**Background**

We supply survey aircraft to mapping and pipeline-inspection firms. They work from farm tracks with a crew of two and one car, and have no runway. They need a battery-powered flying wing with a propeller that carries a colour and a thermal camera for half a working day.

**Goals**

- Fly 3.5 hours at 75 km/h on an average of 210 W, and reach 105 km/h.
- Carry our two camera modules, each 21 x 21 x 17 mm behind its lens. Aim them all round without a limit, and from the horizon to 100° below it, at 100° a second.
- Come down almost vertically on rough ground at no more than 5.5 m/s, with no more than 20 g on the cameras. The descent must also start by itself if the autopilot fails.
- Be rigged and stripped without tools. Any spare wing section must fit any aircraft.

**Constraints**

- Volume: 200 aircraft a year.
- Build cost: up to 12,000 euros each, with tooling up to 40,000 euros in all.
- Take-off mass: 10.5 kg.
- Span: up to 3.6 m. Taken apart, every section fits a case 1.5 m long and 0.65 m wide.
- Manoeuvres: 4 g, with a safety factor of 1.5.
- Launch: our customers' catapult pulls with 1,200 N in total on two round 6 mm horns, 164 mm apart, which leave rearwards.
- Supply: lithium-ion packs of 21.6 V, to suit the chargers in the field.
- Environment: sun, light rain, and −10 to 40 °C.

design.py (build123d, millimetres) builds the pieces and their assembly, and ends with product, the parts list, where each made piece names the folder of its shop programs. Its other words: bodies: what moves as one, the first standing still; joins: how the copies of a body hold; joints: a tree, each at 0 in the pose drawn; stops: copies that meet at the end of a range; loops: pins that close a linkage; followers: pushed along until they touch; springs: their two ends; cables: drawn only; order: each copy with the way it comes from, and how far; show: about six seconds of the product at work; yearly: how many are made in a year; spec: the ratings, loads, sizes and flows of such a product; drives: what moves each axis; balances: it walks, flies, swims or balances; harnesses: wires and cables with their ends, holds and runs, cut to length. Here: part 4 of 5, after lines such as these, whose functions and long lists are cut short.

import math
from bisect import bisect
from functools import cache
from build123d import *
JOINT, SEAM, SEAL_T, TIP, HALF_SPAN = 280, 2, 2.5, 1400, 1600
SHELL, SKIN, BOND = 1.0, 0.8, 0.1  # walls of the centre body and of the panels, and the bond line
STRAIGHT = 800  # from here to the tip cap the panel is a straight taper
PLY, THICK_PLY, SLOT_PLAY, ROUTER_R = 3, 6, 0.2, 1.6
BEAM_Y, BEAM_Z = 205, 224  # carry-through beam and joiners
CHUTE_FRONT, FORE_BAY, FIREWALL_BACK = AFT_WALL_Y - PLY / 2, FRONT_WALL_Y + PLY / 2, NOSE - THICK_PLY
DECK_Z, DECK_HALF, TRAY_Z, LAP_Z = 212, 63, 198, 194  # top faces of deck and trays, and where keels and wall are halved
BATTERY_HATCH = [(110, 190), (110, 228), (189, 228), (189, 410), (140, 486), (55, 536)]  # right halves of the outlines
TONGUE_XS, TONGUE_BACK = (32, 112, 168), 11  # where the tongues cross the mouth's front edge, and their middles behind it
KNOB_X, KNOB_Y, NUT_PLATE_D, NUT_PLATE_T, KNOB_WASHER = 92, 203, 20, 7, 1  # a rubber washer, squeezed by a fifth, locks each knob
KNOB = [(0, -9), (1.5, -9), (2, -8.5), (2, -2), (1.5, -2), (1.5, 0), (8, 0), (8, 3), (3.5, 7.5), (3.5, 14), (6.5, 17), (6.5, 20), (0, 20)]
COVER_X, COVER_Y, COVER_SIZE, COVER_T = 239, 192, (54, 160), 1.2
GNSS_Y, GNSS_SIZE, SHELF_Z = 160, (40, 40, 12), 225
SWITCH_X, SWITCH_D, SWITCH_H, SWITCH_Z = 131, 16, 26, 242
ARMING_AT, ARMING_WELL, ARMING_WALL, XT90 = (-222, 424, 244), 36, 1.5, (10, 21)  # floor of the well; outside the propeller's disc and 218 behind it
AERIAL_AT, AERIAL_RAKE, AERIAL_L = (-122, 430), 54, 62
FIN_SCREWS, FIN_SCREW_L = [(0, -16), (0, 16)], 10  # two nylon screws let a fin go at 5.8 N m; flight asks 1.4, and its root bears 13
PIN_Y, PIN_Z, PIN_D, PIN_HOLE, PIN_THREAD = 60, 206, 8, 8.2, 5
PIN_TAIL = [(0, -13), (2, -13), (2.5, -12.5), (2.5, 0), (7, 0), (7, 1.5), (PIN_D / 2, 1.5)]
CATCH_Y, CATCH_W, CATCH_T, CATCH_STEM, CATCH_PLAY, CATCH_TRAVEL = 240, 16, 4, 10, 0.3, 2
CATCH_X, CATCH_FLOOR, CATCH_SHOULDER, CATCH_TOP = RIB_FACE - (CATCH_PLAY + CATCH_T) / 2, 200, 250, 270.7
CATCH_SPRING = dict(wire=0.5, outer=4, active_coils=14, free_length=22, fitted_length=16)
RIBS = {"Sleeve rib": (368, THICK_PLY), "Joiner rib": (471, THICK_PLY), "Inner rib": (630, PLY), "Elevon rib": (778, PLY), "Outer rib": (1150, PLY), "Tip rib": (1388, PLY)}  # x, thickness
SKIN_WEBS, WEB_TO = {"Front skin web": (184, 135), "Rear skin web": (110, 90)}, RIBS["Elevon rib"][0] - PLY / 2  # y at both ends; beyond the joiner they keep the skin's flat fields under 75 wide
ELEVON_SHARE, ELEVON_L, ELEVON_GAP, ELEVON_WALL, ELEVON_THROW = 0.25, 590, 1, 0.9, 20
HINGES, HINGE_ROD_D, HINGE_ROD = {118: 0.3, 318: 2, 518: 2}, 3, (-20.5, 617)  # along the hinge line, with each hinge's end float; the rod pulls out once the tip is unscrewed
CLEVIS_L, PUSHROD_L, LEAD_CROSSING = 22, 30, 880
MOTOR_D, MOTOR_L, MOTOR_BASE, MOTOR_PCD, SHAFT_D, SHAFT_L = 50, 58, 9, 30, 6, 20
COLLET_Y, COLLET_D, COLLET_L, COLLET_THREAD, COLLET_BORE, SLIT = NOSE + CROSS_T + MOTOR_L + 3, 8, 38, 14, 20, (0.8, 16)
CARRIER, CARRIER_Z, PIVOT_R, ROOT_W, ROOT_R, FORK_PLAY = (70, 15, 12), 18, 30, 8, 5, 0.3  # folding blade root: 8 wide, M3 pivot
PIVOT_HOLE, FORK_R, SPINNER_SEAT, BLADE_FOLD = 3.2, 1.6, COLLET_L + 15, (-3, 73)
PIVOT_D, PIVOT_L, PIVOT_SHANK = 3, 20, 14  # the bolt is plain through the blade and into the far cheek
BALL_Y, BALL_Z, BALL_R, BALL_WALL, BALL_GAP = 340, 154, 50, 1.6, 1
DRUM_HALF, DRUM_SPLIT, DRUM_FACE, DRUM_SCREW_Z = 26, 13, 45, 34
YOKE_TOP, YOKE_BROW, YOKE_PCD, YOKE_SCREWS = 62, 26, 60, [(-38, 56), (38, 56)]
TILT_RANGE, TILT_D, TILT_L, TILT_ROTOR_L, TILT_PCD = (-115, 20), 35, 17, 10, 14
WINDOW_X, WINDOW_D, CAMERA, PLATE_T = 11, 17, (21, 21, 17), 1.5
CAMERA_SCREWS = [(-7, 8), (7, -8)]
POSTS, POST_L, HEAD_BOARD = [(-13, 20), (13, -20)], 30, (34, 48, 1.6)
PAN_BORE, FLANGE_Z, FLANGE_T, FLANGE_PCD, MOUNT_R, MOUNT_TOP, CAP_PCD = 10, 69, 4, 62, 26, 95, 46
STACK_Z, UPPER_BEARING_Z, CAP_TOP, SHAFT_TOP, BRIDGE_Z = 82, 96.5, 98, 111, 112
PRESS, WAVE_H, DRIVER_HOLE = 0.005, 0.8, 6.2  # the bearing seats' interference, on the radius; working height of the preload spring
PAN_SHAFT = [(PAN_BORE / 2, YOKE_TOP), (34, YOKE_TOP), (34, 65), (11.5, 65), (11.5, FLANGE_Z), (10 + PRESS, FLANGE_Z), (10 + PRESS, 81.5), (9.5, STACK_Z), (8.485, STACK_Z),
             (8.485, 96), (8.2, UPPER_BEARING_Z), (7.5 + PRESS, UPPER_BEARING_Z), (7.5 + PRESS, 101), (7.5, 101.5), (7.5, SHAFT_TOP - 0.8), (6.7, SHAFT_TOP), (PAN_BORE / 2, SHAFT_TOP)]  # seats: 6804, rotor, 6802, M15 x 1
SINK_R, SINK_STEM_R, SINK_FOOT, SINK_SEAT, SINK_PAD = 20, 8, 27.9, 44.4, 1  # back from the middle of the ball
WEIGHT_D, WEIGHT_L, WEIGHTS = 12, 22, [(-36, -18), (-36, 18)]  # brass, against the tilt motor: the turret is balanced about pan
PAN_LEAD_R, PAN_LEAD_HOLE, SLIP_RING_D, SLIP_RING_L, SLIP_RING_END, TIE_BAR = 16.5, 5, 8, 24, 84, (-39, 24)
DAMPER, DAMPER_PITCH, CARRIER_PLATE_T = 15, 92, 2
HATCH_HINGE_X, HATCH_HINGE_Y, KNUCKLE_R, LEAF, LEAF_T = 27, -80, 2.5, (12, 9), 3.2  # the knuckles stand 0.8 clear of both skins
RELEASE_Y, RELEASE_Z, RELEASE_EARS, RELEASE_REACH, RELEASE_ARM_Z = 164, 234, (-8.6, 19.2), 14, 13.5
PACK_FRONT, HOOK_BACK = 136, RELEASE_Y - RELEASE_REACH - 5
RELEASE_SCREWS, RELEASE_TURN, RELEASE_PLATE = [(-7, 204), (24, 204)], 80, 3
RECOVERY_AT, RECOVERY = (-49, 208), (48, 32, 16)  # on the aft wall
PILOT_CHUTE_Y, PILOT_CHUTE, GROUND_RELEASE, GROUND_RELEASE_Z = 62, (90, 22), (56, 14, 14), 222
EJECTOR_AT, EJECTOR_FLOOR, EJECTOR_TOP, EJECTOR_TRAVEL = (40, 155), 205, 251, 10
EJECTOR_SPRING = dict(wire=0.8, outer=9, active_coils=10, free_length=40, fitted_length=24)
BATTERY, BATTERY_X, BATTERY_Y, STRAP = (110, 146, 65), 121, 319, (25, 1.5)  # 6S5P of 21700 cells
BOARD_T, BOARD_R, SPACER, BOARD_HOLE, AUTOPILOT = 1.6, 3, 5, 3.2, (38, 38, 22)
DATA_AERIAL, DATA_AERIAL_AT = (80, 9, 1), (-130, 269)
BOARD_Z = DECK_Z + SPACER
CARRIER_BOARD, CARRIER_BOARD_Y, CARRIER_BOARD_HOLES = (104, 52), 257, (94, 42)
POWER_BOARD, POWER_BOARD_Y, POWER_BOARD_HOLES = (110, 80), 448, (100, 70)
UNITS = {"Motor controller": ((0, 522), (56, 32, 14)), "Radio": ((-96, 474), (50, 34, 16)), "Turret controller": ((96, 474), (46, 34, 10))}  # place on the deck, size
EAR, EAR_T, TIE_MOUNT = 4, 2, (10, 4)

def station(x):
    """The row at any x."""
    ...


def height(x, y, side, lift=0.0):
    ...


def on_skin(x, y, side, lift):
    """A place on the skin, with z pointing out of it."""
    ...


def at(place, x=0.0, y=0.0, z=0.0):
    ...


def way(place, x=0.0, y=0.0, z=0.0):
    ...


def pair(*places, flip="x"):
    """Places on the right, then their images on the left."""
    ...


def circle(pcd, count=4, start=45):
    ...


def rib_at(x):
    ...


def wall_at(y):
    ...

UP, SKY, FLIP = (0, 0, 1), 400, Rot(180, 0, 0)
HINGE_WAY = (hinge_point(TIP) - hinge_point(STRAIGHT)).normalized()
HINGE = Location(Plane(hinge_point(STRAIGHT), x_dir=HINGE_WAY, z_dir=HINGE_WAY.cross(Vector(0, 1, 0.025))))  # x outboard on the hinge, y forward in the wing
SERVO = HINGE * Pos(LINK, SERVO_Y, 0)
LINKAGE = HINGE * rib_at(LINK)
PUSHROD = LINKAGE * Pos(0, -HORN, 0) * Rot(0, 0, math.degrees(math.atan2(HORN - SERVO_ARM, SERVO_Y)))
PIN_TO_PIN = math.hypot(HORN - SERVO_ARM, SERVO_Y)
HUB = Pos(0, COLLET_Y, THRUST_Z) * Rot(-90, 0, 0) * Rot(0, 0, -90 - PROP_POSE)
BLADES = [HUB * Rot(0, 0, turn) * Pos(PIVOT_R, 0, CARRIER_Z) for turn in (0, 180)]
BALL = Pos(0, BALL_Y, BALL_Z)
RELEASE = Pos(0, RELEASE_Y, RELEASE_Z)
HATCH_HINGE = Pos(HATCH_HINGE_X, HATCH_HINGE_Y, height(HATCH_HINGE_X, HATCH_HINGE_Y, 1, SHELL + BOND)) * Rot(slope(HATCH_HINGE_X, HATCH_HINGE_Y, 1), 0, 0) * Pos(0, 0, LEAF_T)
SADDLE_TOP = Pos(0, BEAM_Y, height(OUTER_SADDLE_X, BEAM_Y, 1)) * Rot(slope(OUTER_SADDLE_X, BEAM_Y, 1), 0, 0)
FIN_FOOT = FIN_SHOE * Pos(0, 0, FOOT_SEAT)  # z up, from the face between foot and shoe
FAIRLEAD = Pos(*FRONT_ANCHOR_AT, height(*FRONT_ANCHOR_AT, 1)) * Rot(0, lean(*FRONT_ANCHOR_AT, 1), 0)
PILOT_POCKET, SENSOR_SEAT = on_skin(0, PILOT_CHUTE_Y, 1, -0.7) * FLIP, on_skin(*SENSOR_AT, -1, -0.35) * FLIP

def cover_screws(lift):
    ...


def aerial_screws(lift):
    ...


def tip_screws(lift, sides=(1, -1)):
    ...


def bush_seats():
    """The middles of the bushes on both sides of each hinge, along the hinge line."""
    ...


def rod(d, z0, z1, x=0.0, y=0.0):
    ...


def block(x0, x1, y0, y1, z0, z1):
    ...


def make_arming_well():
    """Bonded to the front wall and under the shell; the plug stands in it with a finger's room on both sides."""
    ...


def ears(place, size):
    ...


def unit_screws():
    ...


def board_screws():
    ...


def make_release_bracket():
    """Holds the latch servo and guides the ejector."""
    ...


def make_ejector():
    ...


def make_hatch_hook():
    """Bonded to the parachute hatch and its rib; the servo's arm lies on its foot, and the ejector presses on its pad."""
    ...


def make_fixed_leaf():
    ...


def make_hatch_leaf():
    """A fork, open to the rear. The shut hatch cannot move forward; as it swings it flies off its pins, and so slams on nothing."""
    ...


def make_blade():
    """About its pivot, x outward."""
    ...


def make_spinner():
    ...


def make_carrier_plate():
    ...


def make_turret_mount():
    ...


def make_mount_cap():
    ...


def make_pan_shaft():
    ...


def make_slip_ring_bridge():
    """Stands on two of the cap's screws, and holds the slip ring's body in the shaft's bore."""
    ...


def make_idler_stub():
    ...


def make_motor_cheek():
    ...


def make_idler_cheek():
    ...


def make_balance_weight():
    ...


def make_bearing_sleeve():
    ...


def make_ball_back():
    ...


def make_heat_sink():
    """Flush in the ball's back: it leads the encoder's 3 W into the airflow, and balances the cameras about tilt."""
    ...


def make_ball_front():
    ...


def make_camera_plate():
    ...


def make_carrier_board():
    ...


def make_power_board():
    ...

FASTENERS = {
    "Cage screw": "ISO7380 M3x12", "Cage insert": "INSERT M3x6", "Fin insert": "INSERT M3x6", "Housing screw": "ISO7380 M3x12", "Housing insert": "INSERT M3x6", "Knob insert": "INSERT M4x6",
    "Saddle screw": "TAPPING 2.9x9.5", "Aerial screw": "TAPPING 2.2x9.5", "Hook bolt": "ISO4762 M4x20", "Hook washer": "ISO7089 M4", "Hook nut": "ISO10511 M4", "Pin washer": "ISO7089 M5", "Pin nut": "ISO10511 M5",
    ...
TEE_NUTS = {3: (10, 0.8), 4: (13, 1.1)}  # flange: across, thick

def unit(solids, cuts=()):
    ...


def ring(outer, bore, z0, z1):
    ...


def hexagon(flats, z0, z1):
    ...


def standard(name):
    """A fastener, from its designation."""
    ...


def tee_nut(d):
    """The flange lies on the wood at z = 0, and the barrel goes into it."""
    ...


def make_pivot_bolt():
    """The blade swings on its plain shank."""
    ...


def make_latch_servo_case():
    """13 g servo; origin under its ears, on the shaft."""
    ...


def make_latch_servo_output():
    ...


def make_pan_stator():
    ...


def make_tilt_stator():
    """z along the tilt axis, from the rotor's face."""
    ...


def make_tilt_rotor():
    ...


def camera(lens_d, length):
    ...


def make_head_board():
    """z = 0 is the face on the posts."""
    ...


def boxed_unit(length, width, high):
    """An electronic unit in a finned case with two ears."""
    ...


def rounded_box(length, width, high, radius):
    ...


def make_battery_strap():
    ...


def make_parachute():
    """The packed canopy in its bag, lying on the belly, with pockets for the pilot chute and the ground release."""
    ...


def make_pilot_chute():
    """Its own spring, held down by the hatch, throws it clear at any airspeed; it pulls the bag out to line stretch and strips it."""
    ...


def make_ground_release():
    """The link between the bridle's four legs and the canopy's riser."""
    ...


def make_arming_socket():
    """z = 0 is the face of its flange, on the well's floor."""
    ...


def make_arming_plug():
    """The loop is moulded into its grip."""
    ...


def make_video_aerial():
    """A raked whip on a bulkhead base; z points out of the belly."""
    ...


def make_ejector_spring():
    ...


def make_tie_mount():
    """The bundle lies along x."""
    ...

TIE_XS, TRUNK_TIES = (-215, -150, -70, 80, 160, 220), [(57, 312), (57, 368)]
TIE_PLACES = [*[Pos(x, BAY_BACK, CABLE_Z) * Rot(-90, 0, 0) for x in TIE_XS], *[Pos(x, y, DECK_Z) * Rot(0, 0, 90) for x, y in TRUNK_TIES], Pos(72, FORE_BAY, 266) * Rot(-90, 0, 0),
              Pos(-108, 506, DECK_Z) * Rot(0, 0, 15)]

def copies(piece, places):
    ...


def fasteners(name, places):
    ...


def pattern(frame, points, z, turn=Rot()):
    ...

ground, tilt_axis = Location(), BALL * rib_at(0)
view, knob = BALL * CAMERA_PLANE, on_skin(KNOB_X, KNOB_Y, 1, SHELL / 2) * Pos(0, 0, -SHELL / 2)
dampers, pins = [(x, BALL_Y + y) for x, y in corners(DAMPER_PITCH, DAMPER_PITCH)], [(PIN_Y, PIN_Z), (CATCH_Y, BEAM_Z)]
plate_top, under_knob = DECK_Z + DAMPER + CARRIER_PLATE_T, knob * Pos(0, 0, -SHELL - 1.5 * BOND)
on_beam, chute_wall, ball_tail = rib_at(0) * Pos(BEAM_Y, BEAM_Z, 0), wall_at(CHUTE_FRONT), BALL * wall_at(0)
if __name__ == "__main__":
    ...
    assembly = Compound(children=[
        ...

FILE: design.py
        *copies(make_blade(), BLADES),  # Blade
        *copies(make_pivot_bolt(), [place * wall_at(-CARRIER[1] / 2) for place in BLADES]),  # Pivot bolt
        *fasteners("Pivot nut", [place * wall_at(CARRIER[1] / 2) * FLIP for place in BLADES]),  # Pivot nut
        HUB * make_spinner(),  # Spinner-1
        HUB * Pos(0, 0, SPINNER_SEAT) * standard("Spinner screw"),  # Spinner screw-1
        # Turret
        *copies(unit([rod(DAMPER, 0, DAMPER), rod(4, -10, DAMPER + 10)]), pattern(ground, dampers, DECK_Z)),  # Damper
        *copies(tee_nut(4), pattern(ground, dampers, DECK_Z - PLY, FLIP)),  # Damper tee nut
        *fasteners("Damper nut", pattern(ground, dampers, plate_top)),  # Damper nut
        Pos(0, BALL_Y, plate_top - CARRIER_PLATE_T / 2) * make_carrier_plate(),  # Carrier plate-1
        *fasteners("Flange screw", pattern(BALL, circle(FLANGE_PCD, start=0), plate_top - BALL_Z)),  # Flange screw
        BALL * make_turret_mount(),  # Turret mount-1
        BALL * make_mount_cap(),  # Mount cap-1
        BALL * Pos(0, PAN_LEAD_R) * ring(PAN_LEAD_HOLE + 0.04, 3.5, MOUNT_TOP - 1, CAP_TOP + 1),  # Lead grommet-1
        *fasteners("Cap screw", pattern(BALL, circle(CAP_PCD, 2, 135), CAP_TOP)),  # Cap screw
        BALL * Rot(0, 0, 45) * make_slip_ring_bridge(),  # Slip ring bridge-1
        *fasteners("Bridge screw", pattern(BALL, circle(CAP_PCD, 2), CAP_TOP + 2)),  # Bridge screw
        BALL * unit([rod(SLIP_RING_D, BRIDGE_Z + 2 - SLIP_RING_L, BRIDGE_Z + 2), rod(13, BRIDGE_Z + 2, BRIDGE_Z + 3)], [rod(4.1, 0, BRIDGE_Z - 8)]),  # Slip ring body-1
        BALL * unit([rod(4, SLIP_RING_END, BRIDGE_Z - 8.1)]),  # Slip ring rotor-1
        BALL * ring(PAN_BORE + 0.04, 3.96, SLIP_RING_END, SLIP_RING_END + 5),  # Slip ring bush-1
        BALL * make_pan_shaft(),  # Pan shaft-1
        *fasteners("Shaft screw", pattern(BALL, circle(YOKE_PCD), PAN_SHAFT[2][1])),  # Shaft screw
        BALL * Pos(0, 0, FLANGE_Z) * ring(32, 24, 0, 7),  # Lower pan bearing outer-1
        BALL * Pos(0, 0, FLANGE_Z) * ring(23.8, 20, 0, 7),  # Lower pan bearing inner-1
        BALL * Pos(0, 0, UPPER_BEARING_Z) * ring(23.6, 19.8, -WAVE_H, 0),  # Wave spring-1
        BALL * Pos(0, 0, UPPER_BEARING_Z) * ring(24, 18.1, 0, 5),  # Upper pan bearing outer-1
        BALL * Pos(0, 0, UPPER_BEARING_Z) * ring(17.9, 15, 0, 5),  # Upper pan bearing inner-1
        BALL * make_pan_stator(),  # Pan stator-1
        BALL * ring(24.7, 17, STACK_Z, STACK_Z + 10),  # Pan rotor-1
        BALL * Pos(0, 0, UPPER_BEARING_Z + 5) * unit([rod(17.5, 0, 1), rod(27, 1, 5)], [rod(15.04, 0, 5)]),  # Encoder ring-1
        BALL * Rot(0, 0, -45) * unit([block(14, 20, -6, 6, CAP_TOP, CAP_TOP + 9)]),  # Encoder reader-1
        BALL * ring(22, 15, UPPER_BEARING_Z + 10, SHAFT_TOP - 0.5),  # Shaft nut-1
        BALL * make_motor_cheek(),  # Motor cheek-1
        BALL * make_idler_cheek(),  # Idler cheek-1
        *copies(make_balance_weight(), pattern(BALL, WEIGHTS, YOKE_TOP - WEIGHT_L - BOND)),  # Balance weight
        *fasteners("Cheek screw", pattern(tilt_axis, YOKE_SCREWS, 3)),  # Cheek screw
        tilt_axis * Pos(0, 0, 6 - DRUM_HALF) * FLIP * make_idler_stub(),  # Idler stub-1
        tilt_axis * Pos(0, 0, -DRUM_HALF) * make_bearing_sleeve(),  # Bearing sleeve-1
        tilt_axis * Pos(0, 0, -DRUM_HALF) * ring(19, 13.1, 0, 5),  # Tilt bearing outer-1
        tilt_axis * Pos(0, 0, -DRUM_HALF) * ring(12.9, 10, 0, 5),  # Tilt bearing inner-1
        tilt_axis * Pos(0, 0, DRUM_HALF) * make_tilt_stator(),  # Tilt stator-1
        tilt_axis * Pos(0, 0, DRUM_HALF) * make_tilt_rotor(),  # Tilt rotor-1
        *fasteners("Tilt stator screw", pattern(tilt_axis, circle(TILT_PCD), DRUM_HALF + TILT_L + 3)),  # Tilt stator screw
        *fasteners("Tilt rotor screw", pattern(tilt_axis, circle(TILT_PCD), DRUM_HALF - 2, FLIP)),  # Tilt rotor screw
        BALL * make_ball_back(),  # Ball back-1
        ball_tail * make_heat_sink(),  # Heat sink-1
        ball_tail * Pos(0, 0, SINK_FOOT) * unit([rod(2 * SINK_STEM_R, -SINK_PAD, 0)]),  # Thermal pad-1
        BALL * make_ball_front(),  # Ball front-1
        *fasteners("Ball screw", pattern(view, circle(2 * DRUM_SCREW_Z, 2, 90), 4)),  # Ball screw
        view * Pos(0, 0, -PLATE_T / 2) * make_camera_plate(),  # Camera plate-1
        view * Pos(-WINDOW_X, 0, 0) * camera(14, 28),  # Colour camera-1
        view * Pos(WINDOW_X, 0, 0) * camera(16, 27),  # Thermal camera-1
        *fasteners("Camera screw", pattern(view, [(side * WINDOW_X + x, y) for side in (-1, 1) for x, y in CAMERA_SCREWS], -PLATE_T, FLIP)),  # Camera screw
        view * Pos(-WINDOW_X, 0, DRUM_FACE - DRUM_SPLIT - 1.1) * unit([rod(WINDOW_D, 0, 1)]),  # Glass window-1
        view * Pos(WINDOW_X, 0, DRUM_FACE - DRUM_SPLIT - 1.1) * unit([rod(WINDOW_D, 0, 1)]),  # Germanium window-1
        *copies(unit([hexagon(4, 0, POST_L)], [rod(2, 0, 6), rod(2, POST_L - 6, POST_L)]), pattern(view, POSTS, -PLATE_T - POST_L)),  # Post
        *fasteners("Post screw", pattern(view, POSTS, 0) + pattern(view, POSTS, -PLATE_T - POST_L - HEAD_BOARD[2], FLIP)),  # Post screw
        view * Pos(0, 0, -PLATE_T - POST_L) * make_head_board(),  # Head board-1
        # Parachute
        make_parachute(),  # Parachute-1
        PILOT_POCKET * make_pilot_chute(),  # Pilot chute-1
        Pos(0, PACK_FRONT - GROUND_RELEASE[1] / 2, GROUND_RELEASE_Z) * make_ground_release(),  # Ground release-1
        *copies(make_fixed_leaf(), pair(HATCH_HINGE)),  # Fixed leaf
        *copies(make_hatch_leaf(), pair(HATCH_HINGE)),  # Hatch leaf
        *fasteners("Hinge pin", pair(HATCH_HINGE * rib_at(-LEAF[0] / 2))),  # Hinge pin
        make_hatch_hook(),  # Hatch hook-1
        make_release_bracket(),  # Release bracket-1
        *fasteners("Bracket screw", pattern(chute_wall, RELEASE_SCREWS, RELEASE_PLATE)),  # Bracket screw
        chute_wall * Pos(*RECOVERY_AT) * boxed_unit(*RECOVERY),  # Recovery controller-1
        *fasteners("Recovery screw", pattern(chute_wall, ears(RECOVERY_AT, RECOVERY), EAR_T)),  # Recovery screw
        *copies(tee_nut(3), pattern(chute_wall, RELEASE_SCREWS + ears(RECOVERY_AT, RECOVERY), -PLY, FLIP)),  # Wall nut

        RELEASE * make_latch_servo_case(),  # Latch servo case-1
        RELEASE * make_latch_servo_output(),  # Latch servo output-1
        *fasteners("Latch servo screw", [RELEASE * Pos(x, 0, 2.5) for x in RELEASE_EARS]),  # Latch servo screw
        Pos(*EJECTOR_AT, EJECTOR_FLOOR) * make_ejector(),  # Ejector-1
        Pos(*EJECTOR_AT, EJECTOR_FLOOR) * make_ejector_spring(),  # Ejector spring-1
        Pos(*EJECTOR_AT, EJECTOR_FLOOR - 3 - EJECTOR_TRAVEL) * FLIP * standard("Ejector screw"),  # Ejector screw-1
        # Equipment
        *copies(rounded_box(*BATTERY, 8), pair(Pos(BATTERY_X, BATTERY_Y, TRAY_Z))),  # Battery
        *copies(make_battery_strap(), pair(Pos(BATTERY_X, BATTERY_Y, TRAY_Z))),  # Battery strap
        Pos(0, CARRIER_BOARD_Y, BOARD_Z) * make_carrier_board(),  # Carrier board-1
        Pos(0, POWER_BOARD_Y, BOARD_Z) * make_power_board(),  # Power board-1
        Pos(0, CARRIER_BOARD_Y, BOARD_Z + BOARD_T) * rounded_box(*AUTOPILOT, 4),  # Autopilot-1
        *copies(ring(6, BOARD_HOLE, 0, SPACER), pattern(ground, board_screws(), DECK_Z)),  # Spacer
        *fasteners("Board screw", pattern(ground, board_screws(), BOARD_Z + BOARD_T)),  # Board screw
        *copies(tee_nut(3), pattern(ground, board_screws(), DECK_Z - PLY, FLIP)),  # Board nut
        Pos(*UNITS["Motor controller"][0], DECK_Z) * boxed_unit(*UNITS["Motor controller"][1]),  # Motor controller-1
        Pos(*UNITS["Radio"][0], DECK_Z) * boxed_unit(*UNITS["Radio"][1]),  # Radio-1
        Pos(*UNITS["Turret controller"][0], DECK_Z) * boxed_unit(*UNITS["Turret controller"][1]),  # Turret controller-1
        *fasteners("Unit screw", pattern(ground, unit_screws(), DECK_Z + EAR_T)),  # Unit screw
        *copies(tee_nut(3), pattern(ground, unit_screws(), DECK_Z - PLY, FLIP)),  # Unit nut
        Pos(COVER_X, GNSS_Y, SHELF_Z) * rounded_box(*GNSS_SIZE, 5),  # Satellite receiver-1
        Pos(SWITCH_X, BEAM_Y, SWITCH_Z) * unit([rod(SWITCH_D, 0, SWITCH_H), rod(SWITCH_D - 4, 0, SWITCH_H + 1)]),  # Safety switch-1
        make_arming_well(),  # Arming well-1
        Pos(*ARMING_AT) * make_arming_socket(),  # Arming socket-1
        Pos(*ARMING_AT) * make_arming_plug(),  # Arming plug-1
        on_skin(*AERIAL_AT, -1, SHELL + 0.02) * make_video_aerial(),  # Video aerial-1
        wall_at(FORE_BAY) * Pos(*DATA_AERIAL_AT) * FLIP * rounded_box(*DATA_AERIAL, 1),  # Data aerial-1
        *copies(make_tie_mount(), TIE_PLACES),  # Tie mount
    ])


# ================================================================ the product
X, Y, Z, NX, NY, NZ = [1, 0, 0], [0, 1, 0], [0, 0, 1], [-1, 0, 0], [0, -1, 0], [0, 0, -1]
HANDS = {1: "Right", 2: "Left"}  # first copies are on the right
PALE, WHITE, BLACK, ALLOY = "#dcd6c4 paint", "#f4f1e4 paint", "black plastic", "aluminium 6061-T6"


def n(name, count=1, first=1):
    return [f"{name}-{k}" for k in range(first, first + count)]


def own(name, hand, count=1):
    """The copies on one side."""
    return n(name, count, (hand - 1) * count + 1)


def handed(name, hand):
    return f"{HANDS[hand]} {name}-1"


def sided(vector, hand):
    return [vector[0] * (3 - 2 * hand), *vector[1:]]


def made(material, finish, *names):
    return {name: {"folder": name.lower().replace(" ", "_"), "material": material, "finish": finish} for name in names}


def both(*names):
    return [f"{hand} {name}" for name in names for hand in HANDS.values()]


def bought(what, material, finish, grams, **more):
    return {"bought": what, "material": material, "finish": finish, "grams": grams, **more}


def threads(d, z0, z1, points=((0, 0),), male=False):
    pitch = {2: 0.4, 2.5: 0.45, 3: 0.5, 4: 0.7, 5: 0.8, 8: 1.25, 15: 1}[d]
    return [{"male": male, "d": d, "pitch": pitch, "from": [x, y, z0], "to": [x, y, z1]} for x, y in points]


MOTOR = "brushless outrunner motor 4125, 430 KV, 22 V, 79 A peak, shaft 6"
WING_SERVO = "wing servo 34 x 34 x 13, steel gears, sealed, 6 V, 1.5 N m"
LATCH_SERVO = "hobby servo micro 13 g, metal gears, 6 V, 0.3 N m"
PAN_MOTOR = "frameless torque motor 40 x 8, bore 17, 0.1 N m"
TILT_MOTOR = "gimbal servo motor 35 x 17 with bearings, encoder and CAN driver, 12 V, 0.06 N m"
SLIP_RING = "capsule slip ring 8 x 24, 12 circuits of 1 A"
PIECES = {
    **made("ASA", PALE, "Lower shell", "Upper shell", "Hatch surround", "Battery hatch", "Parachute hatch", *both("upper skin", "lower skin")),
    **made("plywood", "plywood", "Joint rib", "Aft wall", "Beam wall", "Front wall", "Firewall", "Keel", "Hook cheek", "Side wall", "Beam saddle", "Deck", "Battery tray",
           "Battery stop", "Receiver shelf", "Switch shelf", "Root rib", *RIBS, *SKIN_WEBS, "Spar web", "Rear web", "Hatch rib", "Chute stringer", "Bay stringer"),
    **made("PA12", PALE, "Cowl", "Arming well", "Front anchor", *both("elevon", "tip", "servo cover")),
    **made("PA12", WHITE, "Aerial cover"),
    **made("PA12", BLACK, "Hatch tongue", "Nut plate", "Cover boss", "Bridle anchor", "Outer saddle", "Wing catch", "Spinner", "Slip ring bridge", "Motor cheek", "Idler cheek", "Ball back", "Ball front",
           "Fixed leaf", "Hatch leaf", "Hatch hook", "Release bracket", "Fin shoe", "Socket cage", *both("fin", "catch housing", "catch button", "servo frame", "spar block", "airbag tub")),
    **made("PA6-GF30", BLACK, "Blade"),
    **made("foam", "black rubber", "Joint seal", "Landing pad", "Battery pad", "Joiner stop"),
    **made(ALLOY, "aluminium", "Hinge bracket", "Elevon horn", "Motor cross", "Carrier plate", "Camera plate", "Turret mount", "Mount cap", "Pan shaft", "Idler stub", "Bearing sleeve", "Ejector", "Drive cone"),
    **made(ALLOY, "black anodised", "Hatch knob", "Heat sink"),
    **made("brass C360", "brass", "Balance weight"),
    **made("aluminium 7075-T6", "aluminium", "Collet", "Blade carrier"),
    **made("stainless steel 304", "stainless steel", "Launch hook", "Incidence pin", "Latch stud", "Catch spring", "Ejector spring"),
    **made("FR4", "green", "Carrier board", "Power board"),
    **{name: {"bought": what} for name, what in FASTENERS.items()},
    **{f"{name} bearing {part}": {"bought": f"BEARING {size}"} for name, size in (("Lower pan", 6804), ("Upper pan", 6802), ("Tilt", 6800)) for part in ("outer", "inner")},
    **{name: bought("pultruded carbon strip 12 x 1.5", "carbon fibre", BLACK, 31) for name in both("upper spar cap", "lower spar cap")},
    "Beam": bought("carbon tube 28 x 25", "carbon fibre", BLACK, 105),
    "Sleeve": bought("carbon tube 28 x 25, short", "carbon fibre", BLACK, 40),
    "Joiner": bought("ground carbon tube 25 x 21", "carbon fibre", BLACK, 90),
    **{name: bought("glass tape 25 x 0.2, laid in epoxy, 1.2 m", "glass fibre", PALE, 10, flexible=True) for name in both("panel tape")},
    **{name: bought("glass tape 25 x 0.2, laid in epoxy, 0.2 m", "glass fibre", PALE, 1.8, flexible=True) for name in both("body tape")},
    **{name: bought(f"pronged tee nut M{d}", "steel", "zinc steel", grams, threads=threads(d, 0.2 - PLY, TEE_NUTS[d][1]))
       for name, d, grams in (("Board nut", 3, 0.6), ("Unit nut", 3, 0.6), ("Wall nut", 3, 0.6), ("Damper tee nut", 4, 1.3))},
    "Fin screw": bought(f"nylon pan screw M3 x {FIN_SCREW_L}, breaks at 230 N", "PA6", BLACK, 0.1, threads=threads(3, 0, -FIN_SCREW_L, male=True)),
    "Pivot bolt": bought(f"propeller blade screw M3 x {PIVOT_L}, class 12.9, plain shank {PIVOT_SHANK} long", "steel", "blackened steel", 1.5, threads=threads(PIVOT_D, -PIVOT_SHANK, -PIVOT_L, male=True)),
    "Hinge rod": bought("ground carbon rod 2.97", "carbon fibre", BLACK, 6.5),
    "Hinge bush": bought("wrapped composite bush 3 x 4.5 x 3, PTFE-lined", "steel", "steel", 0.2),
    "Motor stator": bought(MOTOR, "steel", "copper", 180, threads=threads(4, 0, 7, circle(MOTOR_PCD))),
    "Motor rotor": bought(MOTOR, "steel", "blackened steel", 150),
    "Servo case": bought(WING_SERVO, "aluminium", "#a02020 paint", 35),
    "Servo output": bought(WING_SERVO, "steel", "steel", 3),
    "Latch servo case": bought(LATCH_SERVO, "PA6-GF30", BLACK, 12.7),
    "Latch servo output": bought(LATCH_SERVO, "aluminium", "aluminium", 1.5),
    "Pan stator": bought(PAN_MOTOR, "steel", "copper", 60),
    "Pan rotor": bought(PAN_MOTOR, "steel", "nickel", 22),
    "Tilt stator": bought(TILT_MOTOR, "aluminium", "blackened steel", 34, threads=threads(2, TILT_L, TILT_L - 4, circle(TILT_PCD))),
    "Tilt rotor": bought(TILT_MOTOR, "aluminium", "brass", 16, threads=threads(2, 0, 3.7, circle(TILT_PCD))),
    "Slip ring body": bought(SLIP_RING, "PA6-GF30", BLACK, 3),
    "Slip ring rotor": bought(SLIP_RING, "brass", "brass", 1),
    "Slip ring bush": bought("silicone tube 10 x 4, cut 5 long", "silicone", "white plastic", 0.4),
    "Lead grommet": bought("silicone sleeve grommet 5 x 3.5", "silicone", "black rubber", 0.1),
    "Knob washer": bought("EPDM rubber washer 14 x 4 x 1", "rubber EPDM", "black rubber", 0.2),
    "Wave spring": bought("wave spring 23.6 x 19.8 for a 24 bore, 2 free, 30 N at 0.8", "spring steel", "steel", 0.3, flexible=True),
    "Thermal pad": bought("silicone thermal pad 16 x 1, 6 W/m K", "silicone", "grey plastic", 0.5),
    "Encoder ring": bought("magnetic encoder ring 27, bore 15", "steel", "steel", 11),
    "Encoder reader": bought("magnetic encoder reader, absolute, 5 V", "PA6-GF30", BLACK, 2),
    "Shaft nut": bought("ring nut M15 x 1, thin", "steel", "steel", 6, threads=threads(15, UPPER_BEARING_Z + 10, SHAFT_TOP - 0.5)),
    "Damper": bought("rubber buffer mount 15 x 15 M4, two studs 10 mm, 30 Shore A", "rubber NR", "black rubber", 8.2, threads=threads(4, 0, -10, male=True) + threads(4, DAMPER, DAMPER + 10, male=True)),
    "Colour camera": bought("colour camera module 5 MP, USB, 5 V 1 W", "aluminium", BLACK, 22, threads=threads(2, 0, 4.5, CAMERA_SCREWS)),
    "Thermal camera": bought("thermal camera core 640 x 512, USB, 5 V 1.2 W", "aluminium", "dark grey paint", 26, threads=threads(2, 0, 4.5, CAMERA_SCREWS)),
    "Head board": bought("video encoder module with inertial sensor and heat spreader, 12 V 3 W", "FR4", "green", 24),
    "Post": bought("hexagon standoff M2 x 30", "brass", "brass", 3, threads=threads(2, 0, 6) + threads(2, POST_L, POST_L - 6)),
    "Glass window": bought("coated glass window 17 x 1", "glass", "clear", 0.6),
    "Germanium window": bought("germanium window 17 x 1", "germanium", "chrome", 1.2),
    "Clevis": bought("clevis M3 with M2 pin screw", "aluminium", "aluminium", 1, threads=threads(2, -1.1, -3) + [{"male": False, "d": 3, "pitch": 0.5, "from": [CLEVIS_L, 0, 0], "to": [13, 0, 0]}]),
    "Clevis screw": bought("clevis pin screw M2 x 6, ground shank 1.97", "steel", "steel", 0.3, threads=threads(2, -4.1, -6, male=True)),
    "Wing socket": bought("D-sub 9 socket, solder cups", "steel", "steel", 6),
    "Wing plug": bought("D-sub 9 plug, solder cups", "steel", "steel", 6),
    "Position lamp": bought("LED position lamp with resistor, 6 V 0.3 W", "PC", "dark grey plastic", 2),
    "Hole plug": bought("domed hole plug 7", "PA6", "grey plastic", 0.3),
    "Pitot probe": bought("pitot-static probe on a mast", "aluminium", "black anodised", 12),
    "Airspeed sensor": bought("differential pressure sensor, I2C, 5 V", "PA6-GF30", BLACK, 5),
    "Parachute": bought("parachute 2.4 m, packed in its deployment bag, 4.7 m/s at 11.4 kg", "fabric", "#e0601c fabric", 600),
    "Pilot chute": bought("spring-loaded pilot chute 0.45 m, packed 90 x 22", "fabric", "white fabric", 45),
    "Ground release": bought("canopy ground release, armed by the opening shock, parts when the load is relieved, 3 kN", "aluminium", "aluminium", 30),
    **{name: bought("landing airbag 280 x 300, packed, with flap valve and 12 kPa vents", "fabric", "#dcd6c4 fabric", 45) for name in both("airbag")},
    "Blower": bought("radial blower 51 x 15, two inlets, 7.4 V 5 W, 3 l/s", "PBT-GF30", BLACK, 25),
    "Recovery controller": bought("parachute trigger with watchdog, servo and blower outputs, and its own 7.4 V 0.3 Ah lithium cell with charger, protection and thermistor", "ABS", BLACK, 45),
    "Battery": bought("lithium-ion battery pack 6S5P, 21.6 V 20 Ah, with protection board, fuse and thermistor", "PVC", "#2456a8 plastic", 2080),
    "Battery strap": bought("hook-and-loop strap 25", "fabric", "black fabric", 10),
    "Autopilot": bought("autopilot module, two processors, three damped inertial sensors, two barometers, 5 V 2.5 W", "aluminium", "#e07818 paint", 35),
    "Spacer": bought("nylon spacer 6 x 3.2 x 5", "PA6", "white plastic", 0.1),
    "Motor controller": bought("brushless speed controller 6S, 100 A, with brake", "aluminium", "black anodised", 85),
    "Radio": bought("data and video radio, 12 V 8 W", "aluminium", "aluminium", 65),
    "Turret controller": bought("gimbal controller with three-phase driver, CAN, 12 V 3 A", "aluminium", "dark grey paint", 28),
    "Satellite receiver": bought("GNSS receiver with patch aerial, 5 V", "ABS", "white plastic", 30),
    "Safety switch": bought("sealed push button 16, with leads", "PA6", "grey plastic", 6),
    "Arming socket": bought("XT90 panel socket, 90 A peak", "PA6", "yellow plastic", 8),
    "Arming plug": bought("XT90 anti-spark loop plug, 90 A peak", "PA6", "red plastic", 14),
    "Video aerial": bought("raked whip aerial 2.4 GHz with bulkhead base", "ABS", BLACK, 10),
    "Data aerial": bought("adhesive strip aerial 868 MHz", "FR4", BLACK, 2),
    "Tie mount": bought("adhesive cable tie mount 10 x 10", "PA6", "white plastic", 0.2),
}
for piece, planned in {
    "Hatch knob": threads(4, -2, KNOB[0][1], male=True),
    "Incidence pin": threads(PIN_THREAD, -5, PIN_TAIL[0][1], male=True),
    "Latch stud": threads(PIN_THREAD, -5, PIN_TAIL[0][1], male=True),
    "Collet": threads(COLLET_D, COLLET_L - COLLET_THREAD, COLLET_L, male=True) + threads(3, COLLET_L, COLLET_L - 7),
    "Ejector": threads(3, 1, 9),
    "Pan shaft": threads(15, SHAFT_TOP - 6, SHAFT_TOP, male=True),
    "Turret mount": threads(3, FLANGE_Z + FLANGE_T, FLANGE_Z, circle(FLANGE_PCD, start=0)) + threads(2.5, MOUNT_TOP, MOUNT_TOP - 7, circle(CAP_PCD)),
}.items():
    PIECES[piece]["threads"] = planned

BODIES = {
    "airframe": [],  # with what comes off by hand on the ground: panels, battery hatch, packs and arming plug
    "propeller": ["Motor rotor-1", "Collet-1", "Drive cone-1", "Blade carrier-1", "Collet washer-1", "Collet nut-1", "Spinner-1", "Spinner screw-1", *n("Pivot bolt", 2), *n("Pivot nut", 2)],
    "outer shell": ["Pan shaft-1", "Pan rotor-1", "Lower pan bearing inner-1", "Upper pan bearing inner-1", "Encoder ring-1", "Shaft nut-1", "Slip ring rotor-1", "Slip ring bush-1", "Motor cheek-1", "Idler cheek-1",
                    "Idler stub-1", "Tilt bearing inner-1", "Tilt stator-1", *n("Shaft screw", 4), *n("Cheek screw", 2), *n("Tilt stator screw", 4), *n("Balance weight", 2)],
    "camera ball": ["Ball back-1", "Ball front-1", "Tilt rotor-1", "Bearing sleeve-1", "Tilt bearing outer-1", "Camera plate-1", "Colour camera-1", "Thermal camera-1", "Glass window-1", "Germanium window-1",
                    "Head board-1", "Heat sink-1", "Thermal pad-1", *n("Tilt rotor screw", 4), *n("Ball screw", 2), *n("Camera screw", 4), *n("Post", 2), *n("Post screw", 4)],
    "latch arm": ["Latch servo output-1"],
    "hatch": ["Parachute hatch-1", "Hatch rib-1", *n("Chute stringer", 2), "Hatch hook-1", *n("Hatch leaf", 2)],
    "ejector": ["Ejector-1", "Ejector screw-1"],
}


def hinge(name, on, moves, point, axis, limits=None, **more):
    return {"name": name, "type": "hinge", "on": on, "moves": moves, "at": point, "axis": axis, **({"range": list(limits)} if limits else {}), **more}


JOINTS = [
    hinge("propeller", "airframe", "propeller", at(HUB), Y),
    hinge("pan", "airframe", "outer shell", at(BALL), Z),
    hinge("tilt", "outer shell", "camera ball", at(BALL), X, TILT_RANGE),
    hinge("parachute latch", "airframe", "latch arm", at(RELEASE), Z, (0, RELEASE_TURN)),
    hinge("parachute hatch", "airframe", "hatch", at(HATCH_HINGE), X, (0, 180), after={"parachute latch": RELEASE_TURN}, holds_by="load"),  # as opened by hand; in flight it leaves its pins
    {"name": "ejector", "type": "slide", "on": "airframe", "moves": "ejector", "at": [*EJECTOR_AT, EJECTOR_FLOOR], "axis": Z, "range": [-1, EJECTOR_TRAVEL]},
]
STOPS = [
    {"joint": "parachute hatch", "at": 180, "between": ["Hatch leaf-1", "Fixed leaf-1"]},
    {"joint": "ejector", "at": -1, "between": ["Ejector-1", "Release bracket-1"]},
    {"joint": "ejector", "at": EJECTOR_TRAVEL, "between": ["Ejector screw-1", "Release bracket-1"]},
]
DRIVES = [
    {"joint": "propeller", "by": ["Motor stator-1", "Motor rotor-1"], "rated": 1.0, "peak": 1.75, "speed": 51000},
    {"joint": "pan", "by": ["Pan stator-1", "Pan rotor-1"], "rated": 0.1, "peak": 0.11, "speed": 120},
    {"joint": "tilt", "by": ["Tilt stator-1", "Tilt rotor-1"], "rated": 0.06, "peak": 0.1, "speed": 120},
    {"joint": "parachute latch", "by": ["Latch servo case-1", "Latch servo output-1"], "rated": 0.1, "peak": 0.3, "speed": 600},
]
SPRINGS = [{"copy": "Ejector spring-1", "from": ["airframe", [*EJECTOR_AT, EJECTOR_FLOOR]], "to": ["ejector", [*EJECTOR_AT, EJECTOR_FLOOR + EJECTOR_SPRING["fitted_length"]]]}]
LOOPS = []
for k, word in HANDS.items():
    elevon, arm, link, catch = (f"{word.lower()} {part}" for part in ("elevon", "servo arm", "pushrod", "wing catch"))
    along = [HINGE_WAY.X, *(v * (3 - 2 * k) for v in (HINGE_WAY.Y, HINGE_WAY.Z))]  # a positive angle lowers the trailing edge
    seat = sided([CATCH_X, CATCH_Y, CATCH_FLOOR], k)
    BODIES |= {
        f"blade {k}": own("Blade", k),
        elevon: [handed("elevon", k), *own("Elevon horn", k), *own("Hinge bush", k, 6)],
        arm: own("Servo output", k),
        link: own("Pushrod", k) + own("Clevis", k, 2) + own("Clevis screw", k, 2),
        catch: [*own("Wing catch", k), handed("catch button", k)],
    }
    JOINTS += [
        hinge(f"blade {k} fold", "propeller", f"blade {k}", at(BLADES[k - 1]), way(BLADES[k - 1], y=1), BLADE_FOLD, holds_by="load"),
        hinge(elevon, "airframe", elevon, sided(at(LINKAGE), k), along, (-ELEVON_THROW, ELEVON_THROW)),
        hinge(arm, "airframe", arm, sided(at(SERVO), k), along),
        hinge(link, elevon, link, sided(at(PUSHROD), k), along),
        {"name": catch, "type": "slide", "on": "airframe", "moves": catch, "at": seat, "axis": NZ, "range": [0, CATCH_TRAVEL]},
    ]
    LOOPS.append({"between": [link, arm], "at": sided(at(PUSHROD, PIN_TO_PIN), k), "axis": along})
    STOPS += [{"joint": catch, "at": end, "between": [f"Wing catch-{k}", handed("catch housing", k)]} for end in (0, CATCH_TRAVEL)]
    SPRINGS.append({"copy": f"Catch spring-{k}", "from": ["airframe", seat], "to": [catch, [*seat[:2], CATCH_FLOOR + CATCH_SPRING["fitted_length"]]]})
    DRIVES.append({"joint": elevon, "by": own("Servo case", k) + own("Servo output", k), "rated": 0.66, "peak": 2.0, "speed": 375})  # the servo's, times horn over arm


def joined(how, one, *others):
    return [[one, other, how] for other in others]


def side_joins(k):
    """What is bonded and pressed on one side."""
    rib, root, web, tray, sleeve = (f"{name}-{k}" for name in ("Joint rib", "Root rib", "Spar web", "Battery tray", "Sleeve"))
    ribs, webs, caps = [f"{name}-{k}" for name in RIBS], [f"{name}-{k}" for name in SKIN_WEBS], [handed("lower spar cap", k), handed("upper spar cap", k)]
    between = [root, *ribs, *webs, f"Rear web-{k}", *[handed(name, k) for name in ("servo frame", "spar block", "panel tape")]]
    return [
        *joined("glue", rib, "Lower shell-1", "Upper shell-1", "Aft wall-1", "Beam wall-1", "Front wall-1", "Beam-1", f"Joint seal-{k}"),
        *joined("glue", handed("body tape", k), "Lower shell-1", "Upper shell-1"),
        *joined("glue", f"Keel-{k}", "Lower shell-1", "Beam wall-1", "Front wall-1", "Firewall-1", "Deck-1"),
        *joined("glue", f"Hook cheek-{k}", "Lower shell-1", "Front wall-1", "Deck-1"),
        *joined("glue", f"Side wall-{k}", "Lower shell-1", "Upper shell-1", "Aft wall-1"),
        *joined("glue", f"Fin shoe-{k}", rib, "Lower shell-1"),
        *joined("glue", f"Front anchor-{k}", "Front wall-1", "Upper shell-1", f"Anchor pin-{k}"),
        *[join for name in ("Beam saddle", "Bridle anchor", "Outer saddle") for join in joined("glue", f"{name}-{k}", "Beam-1", "Aft wall-1", "Beam wall-1")],
        *joined("glue", tray, "Beam wall-1", "Front wall-1"),
        *[join for stop in own("Battery stop", k, 2) for join in joined("glue", stop, tray, "Beam wall-1")],
        *joined("glue", f"Battery pad-{k}", "Front wall-1"),
        *joined("glue", handed("airbag tub", k), "Lower shell-1", tray, f"Keel-{k}", f"Blower-{k}", handed("airbag", k)),
        *joined("glue", handed("airbag", k), f"Landing pad-{k}"),
        *joined("tie", f"Battery strap-{k}", f"Battery-{k}", tray),  # closed by hook and loop
        *joined("glue", f"Nut plate-{k}", "Hatch surround-1"),
        # The knurled inserts are melted in
        *joined("press", f"Nut plate-{k}", f"Knob insert-{k}"),
        *joined("press", f"Fin shoe-{k}", *own("Fin insert", k, 2)),
        *joined("press", f"Socket cage-{k}", *own("Cage insert", k, 2)),
        *joined("press", handed("catch housing", k), *own("Housing insert", k, 2)),
        *joined("glue", handed("catch button", k), f"Wing catch-{k}"),
        *joined("glue", f"Fixed leaf-{k}", "Upper shell-1", f"Hinge pin-{k}"),
        *joined("glue", f"Hatch leaf-{k}", "Parachute hatch-1"),
        *joined("glue", f"Joiner stop-{2 * k - 1}", "Beam-1"),
        *joined("glue", root, f"Wing plug-{k}", web, *caps),
        *joined("glue", sleeve, root, *ribs[:2], f"Joiner stop-{2 * k}"),
        *joined("glue", handed("spar block", k), sleeve, web, ribs[1]),
        *joined("glue", handed("lower skin", k), *between, caps[0], f"Position lamp-{k}", handed("upper skin", k)),
        *joined("glue", handed("upper skin", k), *between, caps[1]),
        *joined("glue", web, *ribs, *caps),
        *[join for one in webs for join in joined("glue", one, *ribs[:3])],
        *joined("glue", f"Rear web-{k}", *own("Hinge bracket", k, 3)),
        *joined("glue", handed("elevon", k), f"Elevon horn-{k}", *own("Hinge bush", k, 6)),
        *[join for m in (2 * k - 1, 2 * k) for join in joined("glue", f"Clevis-{m}", f"Clevis screw-{m}", f"Pushrod-{k}")],  # removable thread locker
    ]


DECK_NUTS = n("Board nut", 8) + n("Unit nut", 6) + n("Damper tee nut", 4)  # driven in with epoxy; all on the deck unscrews from above, through the hatch
LOCKED = {
    "Ejector-1": ["Ejector screw-1"], "Motor stator-1": n("Motor screw", 4), "Collet-1": ["Spinner screw-1", "Collet nut-1"], "Pan shaft-1": ["Shaft nut-1"],
    "Turret mount-1": n("Flange screw", 4) + n("Cap screw", 2) + n("Bridge screw", 2), "Tilt stator-1": n("Tilt stator screw", 4), "Tilt rotor-1": n("Tilt rotor screw", 4),
    "Colour camera-1": n("Camera screw", 2), "Thermal camera-1": n("Camera screw", 2, 3), "Post-1": n("Post screw", 4)[::2], "Post-2": n("Post screw", 4)[1::2],
    **{nut: [screw] for nut, screw in zip(DECK_NUTS + n("Wall nut", 4), n("Board screw", 8) + n("Unit screw", 6) + n("Damper", 4) + n("Bracket screw", 2) + n("Recovery screw", 2))},
}
WALL_TIES, DECK_TIES, FRONT_TIE = n("Tie mount", len(TIE_XS)), ["Tie mount-7", "Tie mount-8", "Tie mount-10"], "Tie mount-9"
JOINS = [
    *side_joins(1), *side_joins(2),
    *joined("glue", "Lower shell-1", "Upper shell-1", "Aft wall-1", "Beam wall-1", "Front wall-1", "Firewall-1", "Video aerial-1"),
    *joined("glue", "Upper shell-1", "Hatch surround-1", "Aft wall-1", "Beam wall-1", "Front wall-1", "Firewall-1", *n("Cover boss", 2)),
    *joined("glue", "Deck-1", "Beam wall-1", "Front wall-1", "Firewall-1", *DECK_TIES, *DECK_NUTS),
    *joined("glue", "Aft wall-1", *n("Wall nut", 4)),
    *joined("glue", "Beam wall-1", *WALL_TIES),
    *joined("glue", "Receiver shelf-1", "Side wall-1", "Joint rib-1", "Aft wall-1", "Satellite receiver-1"),  # the receiver by peelable tape
    *joined("glue", "Switch shelf-1", "Aft wall-1", "Beam wall-1", "Safety switch-1"),  # bonded on a shelf in place of its panel nut
    *joined("glue", "Battery hatch-1", *n("Hatch tongue", 2 * len(TONGUE_XS)), *n("Bay stringer", 2)),
    *joined("glue", "Parachute hatch-1", "Hatch rib-1", "Hatch hook-1", *n("Chute stringer", 2)),
    *joined("glue", "Hatch rib-1", "Hatch hook-1", *n("Chute stringer", 2)),
    *[join for thread, screws in LOCKED.items() for join in joined("glue", thread, *screws)],  # removable thread locker
    *joined("glue", "Arming well-1", "Front wall-1", "Upper shell-1", "Arming socket-1"),
    *joined("press", "Arming socket-1", "Arming plug-1"),  # by its sprung contacts
    *joined("glue", "Front wall-1", "Hatch surround-1", "Data aerial-1", FRONT_TIE),
    *joined("glue", "Pitot probe-1", "Left lower skin-1"),
    *joined("glue", "Airspeed sensor-1", "Left lower skin-1"),  # by peelable tape
    *joined("glue", "Right upper skin-1", "Hole plug-1"),
    *joined("glue", "Left upper skin-1", *n("Hole plug", 2, 2)),
    *joined("rests", "Parachute-1", "Lower shell-1"),
    *[[copy, "Parachute-1", "rests"] for copy in ("Pilot chute-1", "Ground release-1")],
    *joined("solder", "Autopilot-1", "Carrier board-1"),
    *joined("clamp", "Collet-1", "Motor rotor-1"),  # drawn shut by its cone and nut, not by a screw across the slit
    *joined("press", "Pan shaft-1", "Lower pan bearing inner-1", "Upper pan bearing inner-1"),
    *joined("press", "Turret mount-1", "Lower pan bearing outer-1"),
    *joined("press", "Mount cap-1", "Lead grommet-1"),
    *joined("press", "Slip ring bush-1", "Pan shaft-1", "Slip ring rotor-1"),
    *joined("press", "Idler stub-1", "Tilt bearing inner-1"),
    *joined("glue", "Pan shaft-1", "Pan rotor-1", "Encoder ring-1"),
    *joined("glue", "Turret mount-1", "Pan stator-1"),
    *joined("glue", "Mount cap-1", "Encoder reader-1", "Upper pan bearing outer-1"),  # the retaining compound cures after the wave spring has set the preload
    *joined("glue", "Slip ring bridge-1", "Slip ring body-1"),
    *joined("glue", "Idler cheek-1", "Idler stub-1", *n("Balance weight", 2)),
    *joined("glue", "Ball back-1", "Bearing sleeve-1", "Heat sink-1"),
    *joined("glue", "Heat sink-1", "Thermal pad-1"),
    *joined("press", "Bearing sleeve-1", "Tilt bearing outer-1"),
    *joined("glue", "Ball front-1", "Glass window-1", "Germanium window-1"),
]


def put(names, source=None, travel=60, **more):
    """One step of the order; a name without a number means its only copy."""
    names = [names] if isinstance(names, str) else names
    return {"put": [name if name[-1].isdigit() or name[0] == "@" else f"{name}-1" for name in names], **({"from": source, "travel": travel} if source else {}), **more}


def group(name, *order):
    return {"group": name, "steps": list(order)}


def side_groups(k):
    """The sub-assemblies of one side, ending with its panel."""
    word, out, back = HANDS[k].lower(), sided(X, k), sided(NX, k)
    span, aft, below = (sided(way(HINGE, *v), k) for v in (X, NY, NZ))
    ahead = sided(way(PUSHROD, 1), k)
    bushes = [put(bush, path=[sided(way(HINGE, min(HINGES, key=lambda s: abs(s - seat)) - seat), k), sided(way(HINGE, y=20), k)]) for bush, seat in zip(own("Hinge bush", k, 6), bush_seats())]
    return [
        group(f"{word} shoe", put(own("Fin shoe", k)), put(own("Fin insert", k, 2), sided(way(FIN_FOOT, z=-1), k))),
        group(f"{word} cage", put(own("Socket cage", k)), put(own("Cage insert", k, 2) + own("Wing socket", k), out)),
        group(f"{word} rib", put(handed("catch housing", k)), put(own("Housing insert", k, 2), out), put(own("Wing catch", k), out), put(own("Catch spring", k), out),
              put(own("Joint rib", k), out), put(own("Housing screw", k, 2), out), put(f"@{word} cage", back), put(own("Cage screw", k, 2), out), put(f"@{word} shoe", back)),
        group(f"{word} hook", put(own("Hook cheek", k)), put(own("Launch hook", k), out), put(own("Hook bolt", k, 2), out), put(own("Hook washer", k, 2), back), put(own("Hook nut", k, 2), back)),
        group(f"{word} anchor", put(own("Front anchor", k)), put(own("Anchor pin", k), sided(way(FAIRLEAD, 1), k))),
        group(f"{word} tub", put(handed("airbag tub", k)), put(own("Blower", k), back)),
        group(f"{word} root", put(own("Root rib", k)), put(own("Incidence pin", k) + own("Latch stud", k) + own("Wing plug", k), back), put(own("Pin washer", k, 2), out), put(own("Pin nut", k, 2), out)),
        group(f"{word} rear web", put(own("Rear web", k)), put(own("Hinge bracket", k, 3), aft)),
        group(f"{word} elevon", put(handed("elevon", k)), put(own("Elevon horn", k), below), *bushes),
        group(f"{word} pushrod", put(f"Clevis-{2 * k - 1}"), put(own("Pushrod", k), ahead), put(f"Clevis-{2 * k}", ahead)),
        group(f"{word} panel", put(handed("lower skin", k)), put(handed("lower spar cap", k), Z), put([f"{name}-{k}" for name in ("Spar web", *SKIN_WEBS)], Z), put([f"{name}-{k}" for name in RIBS], Z, 100),
              put(handed("spar block", k), Z), put(f"@{word} root", back), put(own("Sleeve", k), back, 230), put(f"Joiner stop-{2 * k}", back, 230), put(f"@{word} rear web", Z),
              put([handed("servo frame", k), f"Position lamp-{k}"], Z), put(own("Servo case", k) + own("Servo output", k), below), put(own("Servo screw", k, 3), below),
              *([put("Pitot probe", NZ), put("Airspeed sensor", Z)] if k == 2 else []),
              put(handed("upper spar cap", k), Z), put(handed("upper skin", k), Z, 100), put(handed("panel tape", k), Y), put(n("Hole plug", k, k), Z), put(f"@{word} elevon", aft, 100), put(own("Hinge rod", k), span, 660),
              put(handed("tip", k), sided(TIP_WAY, k)), *[put(screw, sided(way(place, z=1), k)) for screw, place in zip(own("Tip screw", k, 4), tip_screws(0))],
              put(f"@{word} pushrod", below), put(own("Clevis screw", k, 2), path=[[v * 8 for v in span], [v * 30 for v in below]]), put(handed("servo cover", k), below),
              *[put(screw, sided(way(place, z=1), k)) for screw, place in zip(own("Cover screw", k, 4), cover_screws(0))]),
    ]


TIP_WAY = list((Vector(TIP, *station(TIP)[0:3:2]) - Vector(STRAIGHT, *station(STRAIGHT)[0:3:2])).normalized())
KNOB_WAY = way(on_skin(KNOB_X, KNOB_Y, 1, SHELL / 2), z=1)
ORDER = [
    *side_groups(1), *side_groups(2),
    group("cameras", put("Camera plate"), put(["Colour camera", "Thermal camera"], Y), put(n("Camera screw", 4), NY), put(n("Post", 2), NY), put(n("Post screw", 2), Y),
          put("Head board", NY), put(n("Post screw", 2, 3), NY)),
    group("sink", put("Heat sink"), put("Thermal pad", Y)),
    group("inner shell", put("Ball back"), put(["Tilt rotor", "Tilt stator"], X), put(n("Tilt rotor screw", 4), path=[[-10, 0, 0], [0, 60, 0]]), put("Bearing sleeve", NX), put(["Tilt bearing outer", "Tilt bearing inner"], NX),
          put("@sink", NY), put("@cameras", Y, 100), put("Ball front", Y), put(n("Ball screw", 2) + ["Glass window", "Germanium window"], Y)),
    group("pan drive", put("Turret mount"), put(["Lower pan bearing outer", "Lower pan bearing inner"], NZ), put("Pan shaft", NZ), put(["Pan stator", "Pan rotor"], Z), put("Mount cap", Z), put("Lead grommet", Z),
          put(n("Cap screw", 2), Z), put("Wave spring", Z), put(["Upper pan bearing outer", "Upper pan bearing inner"], Z), put("Encoder ring", Z), put("Shaft nut", Z), put("Encoder reader", Z),
          put("Slip ring bush", Z), put("Slip ring bridge", Z), put(n("Bridge screw", 2), Z), put(["Slip ring body", "Slip ring rotor"], Z)),
    group("turret", put("Idler cheek"), put(n("Balance weight", 2), Z), put("Idler stub", X), put("@inner shell", X, 100), put("@pan drive", Z), put(n("Shaft screw", 2, 2), Z),
          put("Motor cheek", X, 100), put(n("Cheek screw", 2) + n("Tilt stator screw", 4), X), put(n("Shaft screw", 4)[::3], Z)),
    group("beam", put("Beam"), *[put(name, sided(X, k), 300) for k in HANDS for name in (f"Joiner stop-{2 * k - 1}", f"Beam saddle-{k}", f"Bridle anchor-{k}", f"Outer saddle-{k}")]),
    group("release", put("Release bracket"), put(["Latch servo case", "Latch servo output"], Z), put(n("Latch servo screw", 2), Z), put("Ejector spring", Z), put("Ejector", Z), put("Ejector screw", NZ)),
    group("aft wall", put("Aft wall"), put(n("Wall nut", 4), Y), put("@release", NY), put("Recovery controller", NY), put(n("Bracket screw", 2) + n("Recovery screw", 2), NY)),
    group("nose", put(["Motor stator", "Motor rotor"]), put("Motor cross", NY), put(n("Motor screw", 4), NY), put("Firewall", NY), put(n("Cross bolt", 4), Y, 100),
          put(n("Cross washer", 4), NY), put(n("Cross nut", 4), NY)),
    group("deck", put("Deck"), put(DECK_NUTS, NZ), put(n("Damper", 4), Z), put("Carrier plate", Z), put(n("Damper nut", 4), Z), put(n("Spacer", 8), Z),
          put(["Carrier board", "Power board"], Z), put("Autopilot", Z), put(n("Board screw", 8), Z), put(list(UNITS), Z), put(n("Unit screw", 6), Z), put(DECK_TIES, Z)),
    group("well", put("Arming well"), put("Arming socket", Z)),
    group("frame", put("Beam wall"), put(n("Battery tray", 2), Y), put("Front wall", Y), put(n("Battery stop", 4) + n("Battery pad", 2), Z, 100), put(WALL_TIES, Y),
          put("@beam", NY), put("Switch shelf", NY), put("@aft wall", NY), put(n("Side wall", 2), NY), put("@right rib", X), put("@left rib", NX), put("Receiver shelf", Z),
          put(["Satellite receiver", "Safety switch"], Z), put(n("Keel", 2), Z, 120),
          *[step for word in ("right", "left") for step in (put(f"@{word} hook", Z, 150), put(f"@{word} tub", NZ), put(f"@{word} anchor", Z))],
          put("@deck", Z, 120), put(["Data aerial", FRONT_TIE], Y), put("@well", Y), put("@nose", Y)),
    group("top", put("Upper shell"), put("Hatch surround", NZ, 100), put(n("Nut plate", 2) + n("Cover boss", 2), NZ, 100), *[put(f"Knob insert-{k}", [-v for v in sided(KNOB_WAY, k)], 100) for k in HANDS]),
    group("battery hatch", put("Battery hatch"), put(n("Hatch tongue", 2 * len(TONGUE_XS)) + n("Bay stringer", 2), NZ)),
    group("parachute hatch", put("Parachute hatch"), put(n("Chute stringer", 2), NZ), put("Hatch rib", NZ), put("Hatch hook", NZ), put(n("Hatch leaf", 2), Z)),
    group("propeller", put("Blade carrier"), *[step for k, place in enumerate(BLADES, 1) for step in (put(f"Blade-{k}", way(place, 1)), put(f"Pivot bolt-{k}", way(place, y=-1)), put(f"Pivot nut-{k}", way(place, y=1)))]),
    put("Lower shell"), put("@frame", Z, 150), put(["Video aerial", *both("airbag")], NZ), put(n("Landing pad", 2), NZ), put("@turret", NZ, 150), put(n("Flange screw", 4), Z, 100),
    put("@top", Z, 100), put(both("body tape"), Y), put(n("Saddle screw", 2), way(SADDLE_TOP, z=1)), put(both("catch button"), Z),
    put("Aerial cover", Z), *[put(f"Aerial screw-{k}", way(place, z=1)) for k, place in enumerate(aerial_screws(0), 1)],
    *[step for k, word in HANDS.items() for step in (
        put(handed("fin", k), NZ), put(own("Fin screw", k, 2), sided(way(FIN_FOOT, z=-1), k)), put(own("Joint seal", k), sided(X, k)), put(own("Joiner", k), sided(X, k), 220),
        put(f"@{word.lower()} panel", sided(X, k), 220, aside={copy: [0, 0, -CATCH_TRAVEL] for copy in BODIES[f"{word.lower()} wing catch"]}))],
    put("Parachute", Z, 100), put(["Pilot chute", "Ground release"], Z), put("@parachute hatch", Z, aside={"Latch servo output-1": [9, 9, 0]}),
    put(n("Fixed leaf", 2), NY), put("Hinge pin-1", X), put("Hinge pin-2", NX),
    put("Cowl", Y, 100), put(n("Cowl screw", 2), Y),
    *[put(name, Y) for name in ("Collet", "Drive cone", "@propeller", "Collet washer", "Collet nut", "Spinner", "Spinner screw")],
    put(n("Battery", 2), Z, 120), put(n("Battery strap", 2), in_place="threaded"),
    put("@battery hatch", path=[[0, -14, 4.4], [0, 0, 80]], turn={"at": [*BATTERY_HATCH[-1], height(*BATTERY_HATCH[-1], 1)], "axis": X, "angle": -0.2}),
    *[put(f"{name}-{k}", sided(KNOB_WAY, k)) for k in HANDS for name in ("Knob washer", "Hatch knob")],
    put("Arming plug", Z),
]

# ================================================================ wiring
# Rails: PACK and VBAT, 21.6 V from both packs, 9 A in cruise, 25 A in the climb, 45 A at most; from the power board's four converters of 3 A each: +5V (autopilot; sensors behind fuses of
# their own), +6V_L and +6V_R (one elevon servo each, 3 A stalled; lamps and the recovery controller's charger behind fuses of their own), +12V (radio 0.7 A; turret 1.6 A at most, behind its 2 A fuse).
# The autopilot is fed through diodes from +5V or +6V_R. The recovery controller runs on its own cell: it opens the parachute on command, or when the autopilot's pulses stop, and then fills the airbags.
# Propeller motor: motor controller, by "Motor"; the controller brakes it, and the 79 A of its peak torque flow only in these leads, for the moment of starting.
# Stop: the arming plug breaks "Main power"; the safety switch, by "Right body", locks all outputs.
# Elevon servos, lamps and airspeed sensor: carrier board, by the body and panel harnesses. Latch servo and blowers: recovery controller, by "Latch" and the blowers' leads. Satellite receiver: "Right body".
# Pan motor and encoder: turret controller, by "Turret". Tilt motor, with its own driver and encoder, and the cameras: "Slip ring leads", "Ball" and the camera leads.
COLOURS = {"PACK": "red", "GND": "black", "CAN_H": "yellow", "CAN_L": "green", "ETH_P": "orange", "SDA": "blue", "SCL": "yellow", "TX": "blue", "GNSS_TX": "blue", "LAMP": "grey", "U": "yellow", "V": "blue"}
FULL_AMPS, SERVO_AMPS = 45, 3  # the autopilot measures the packs' current, and holds this limit
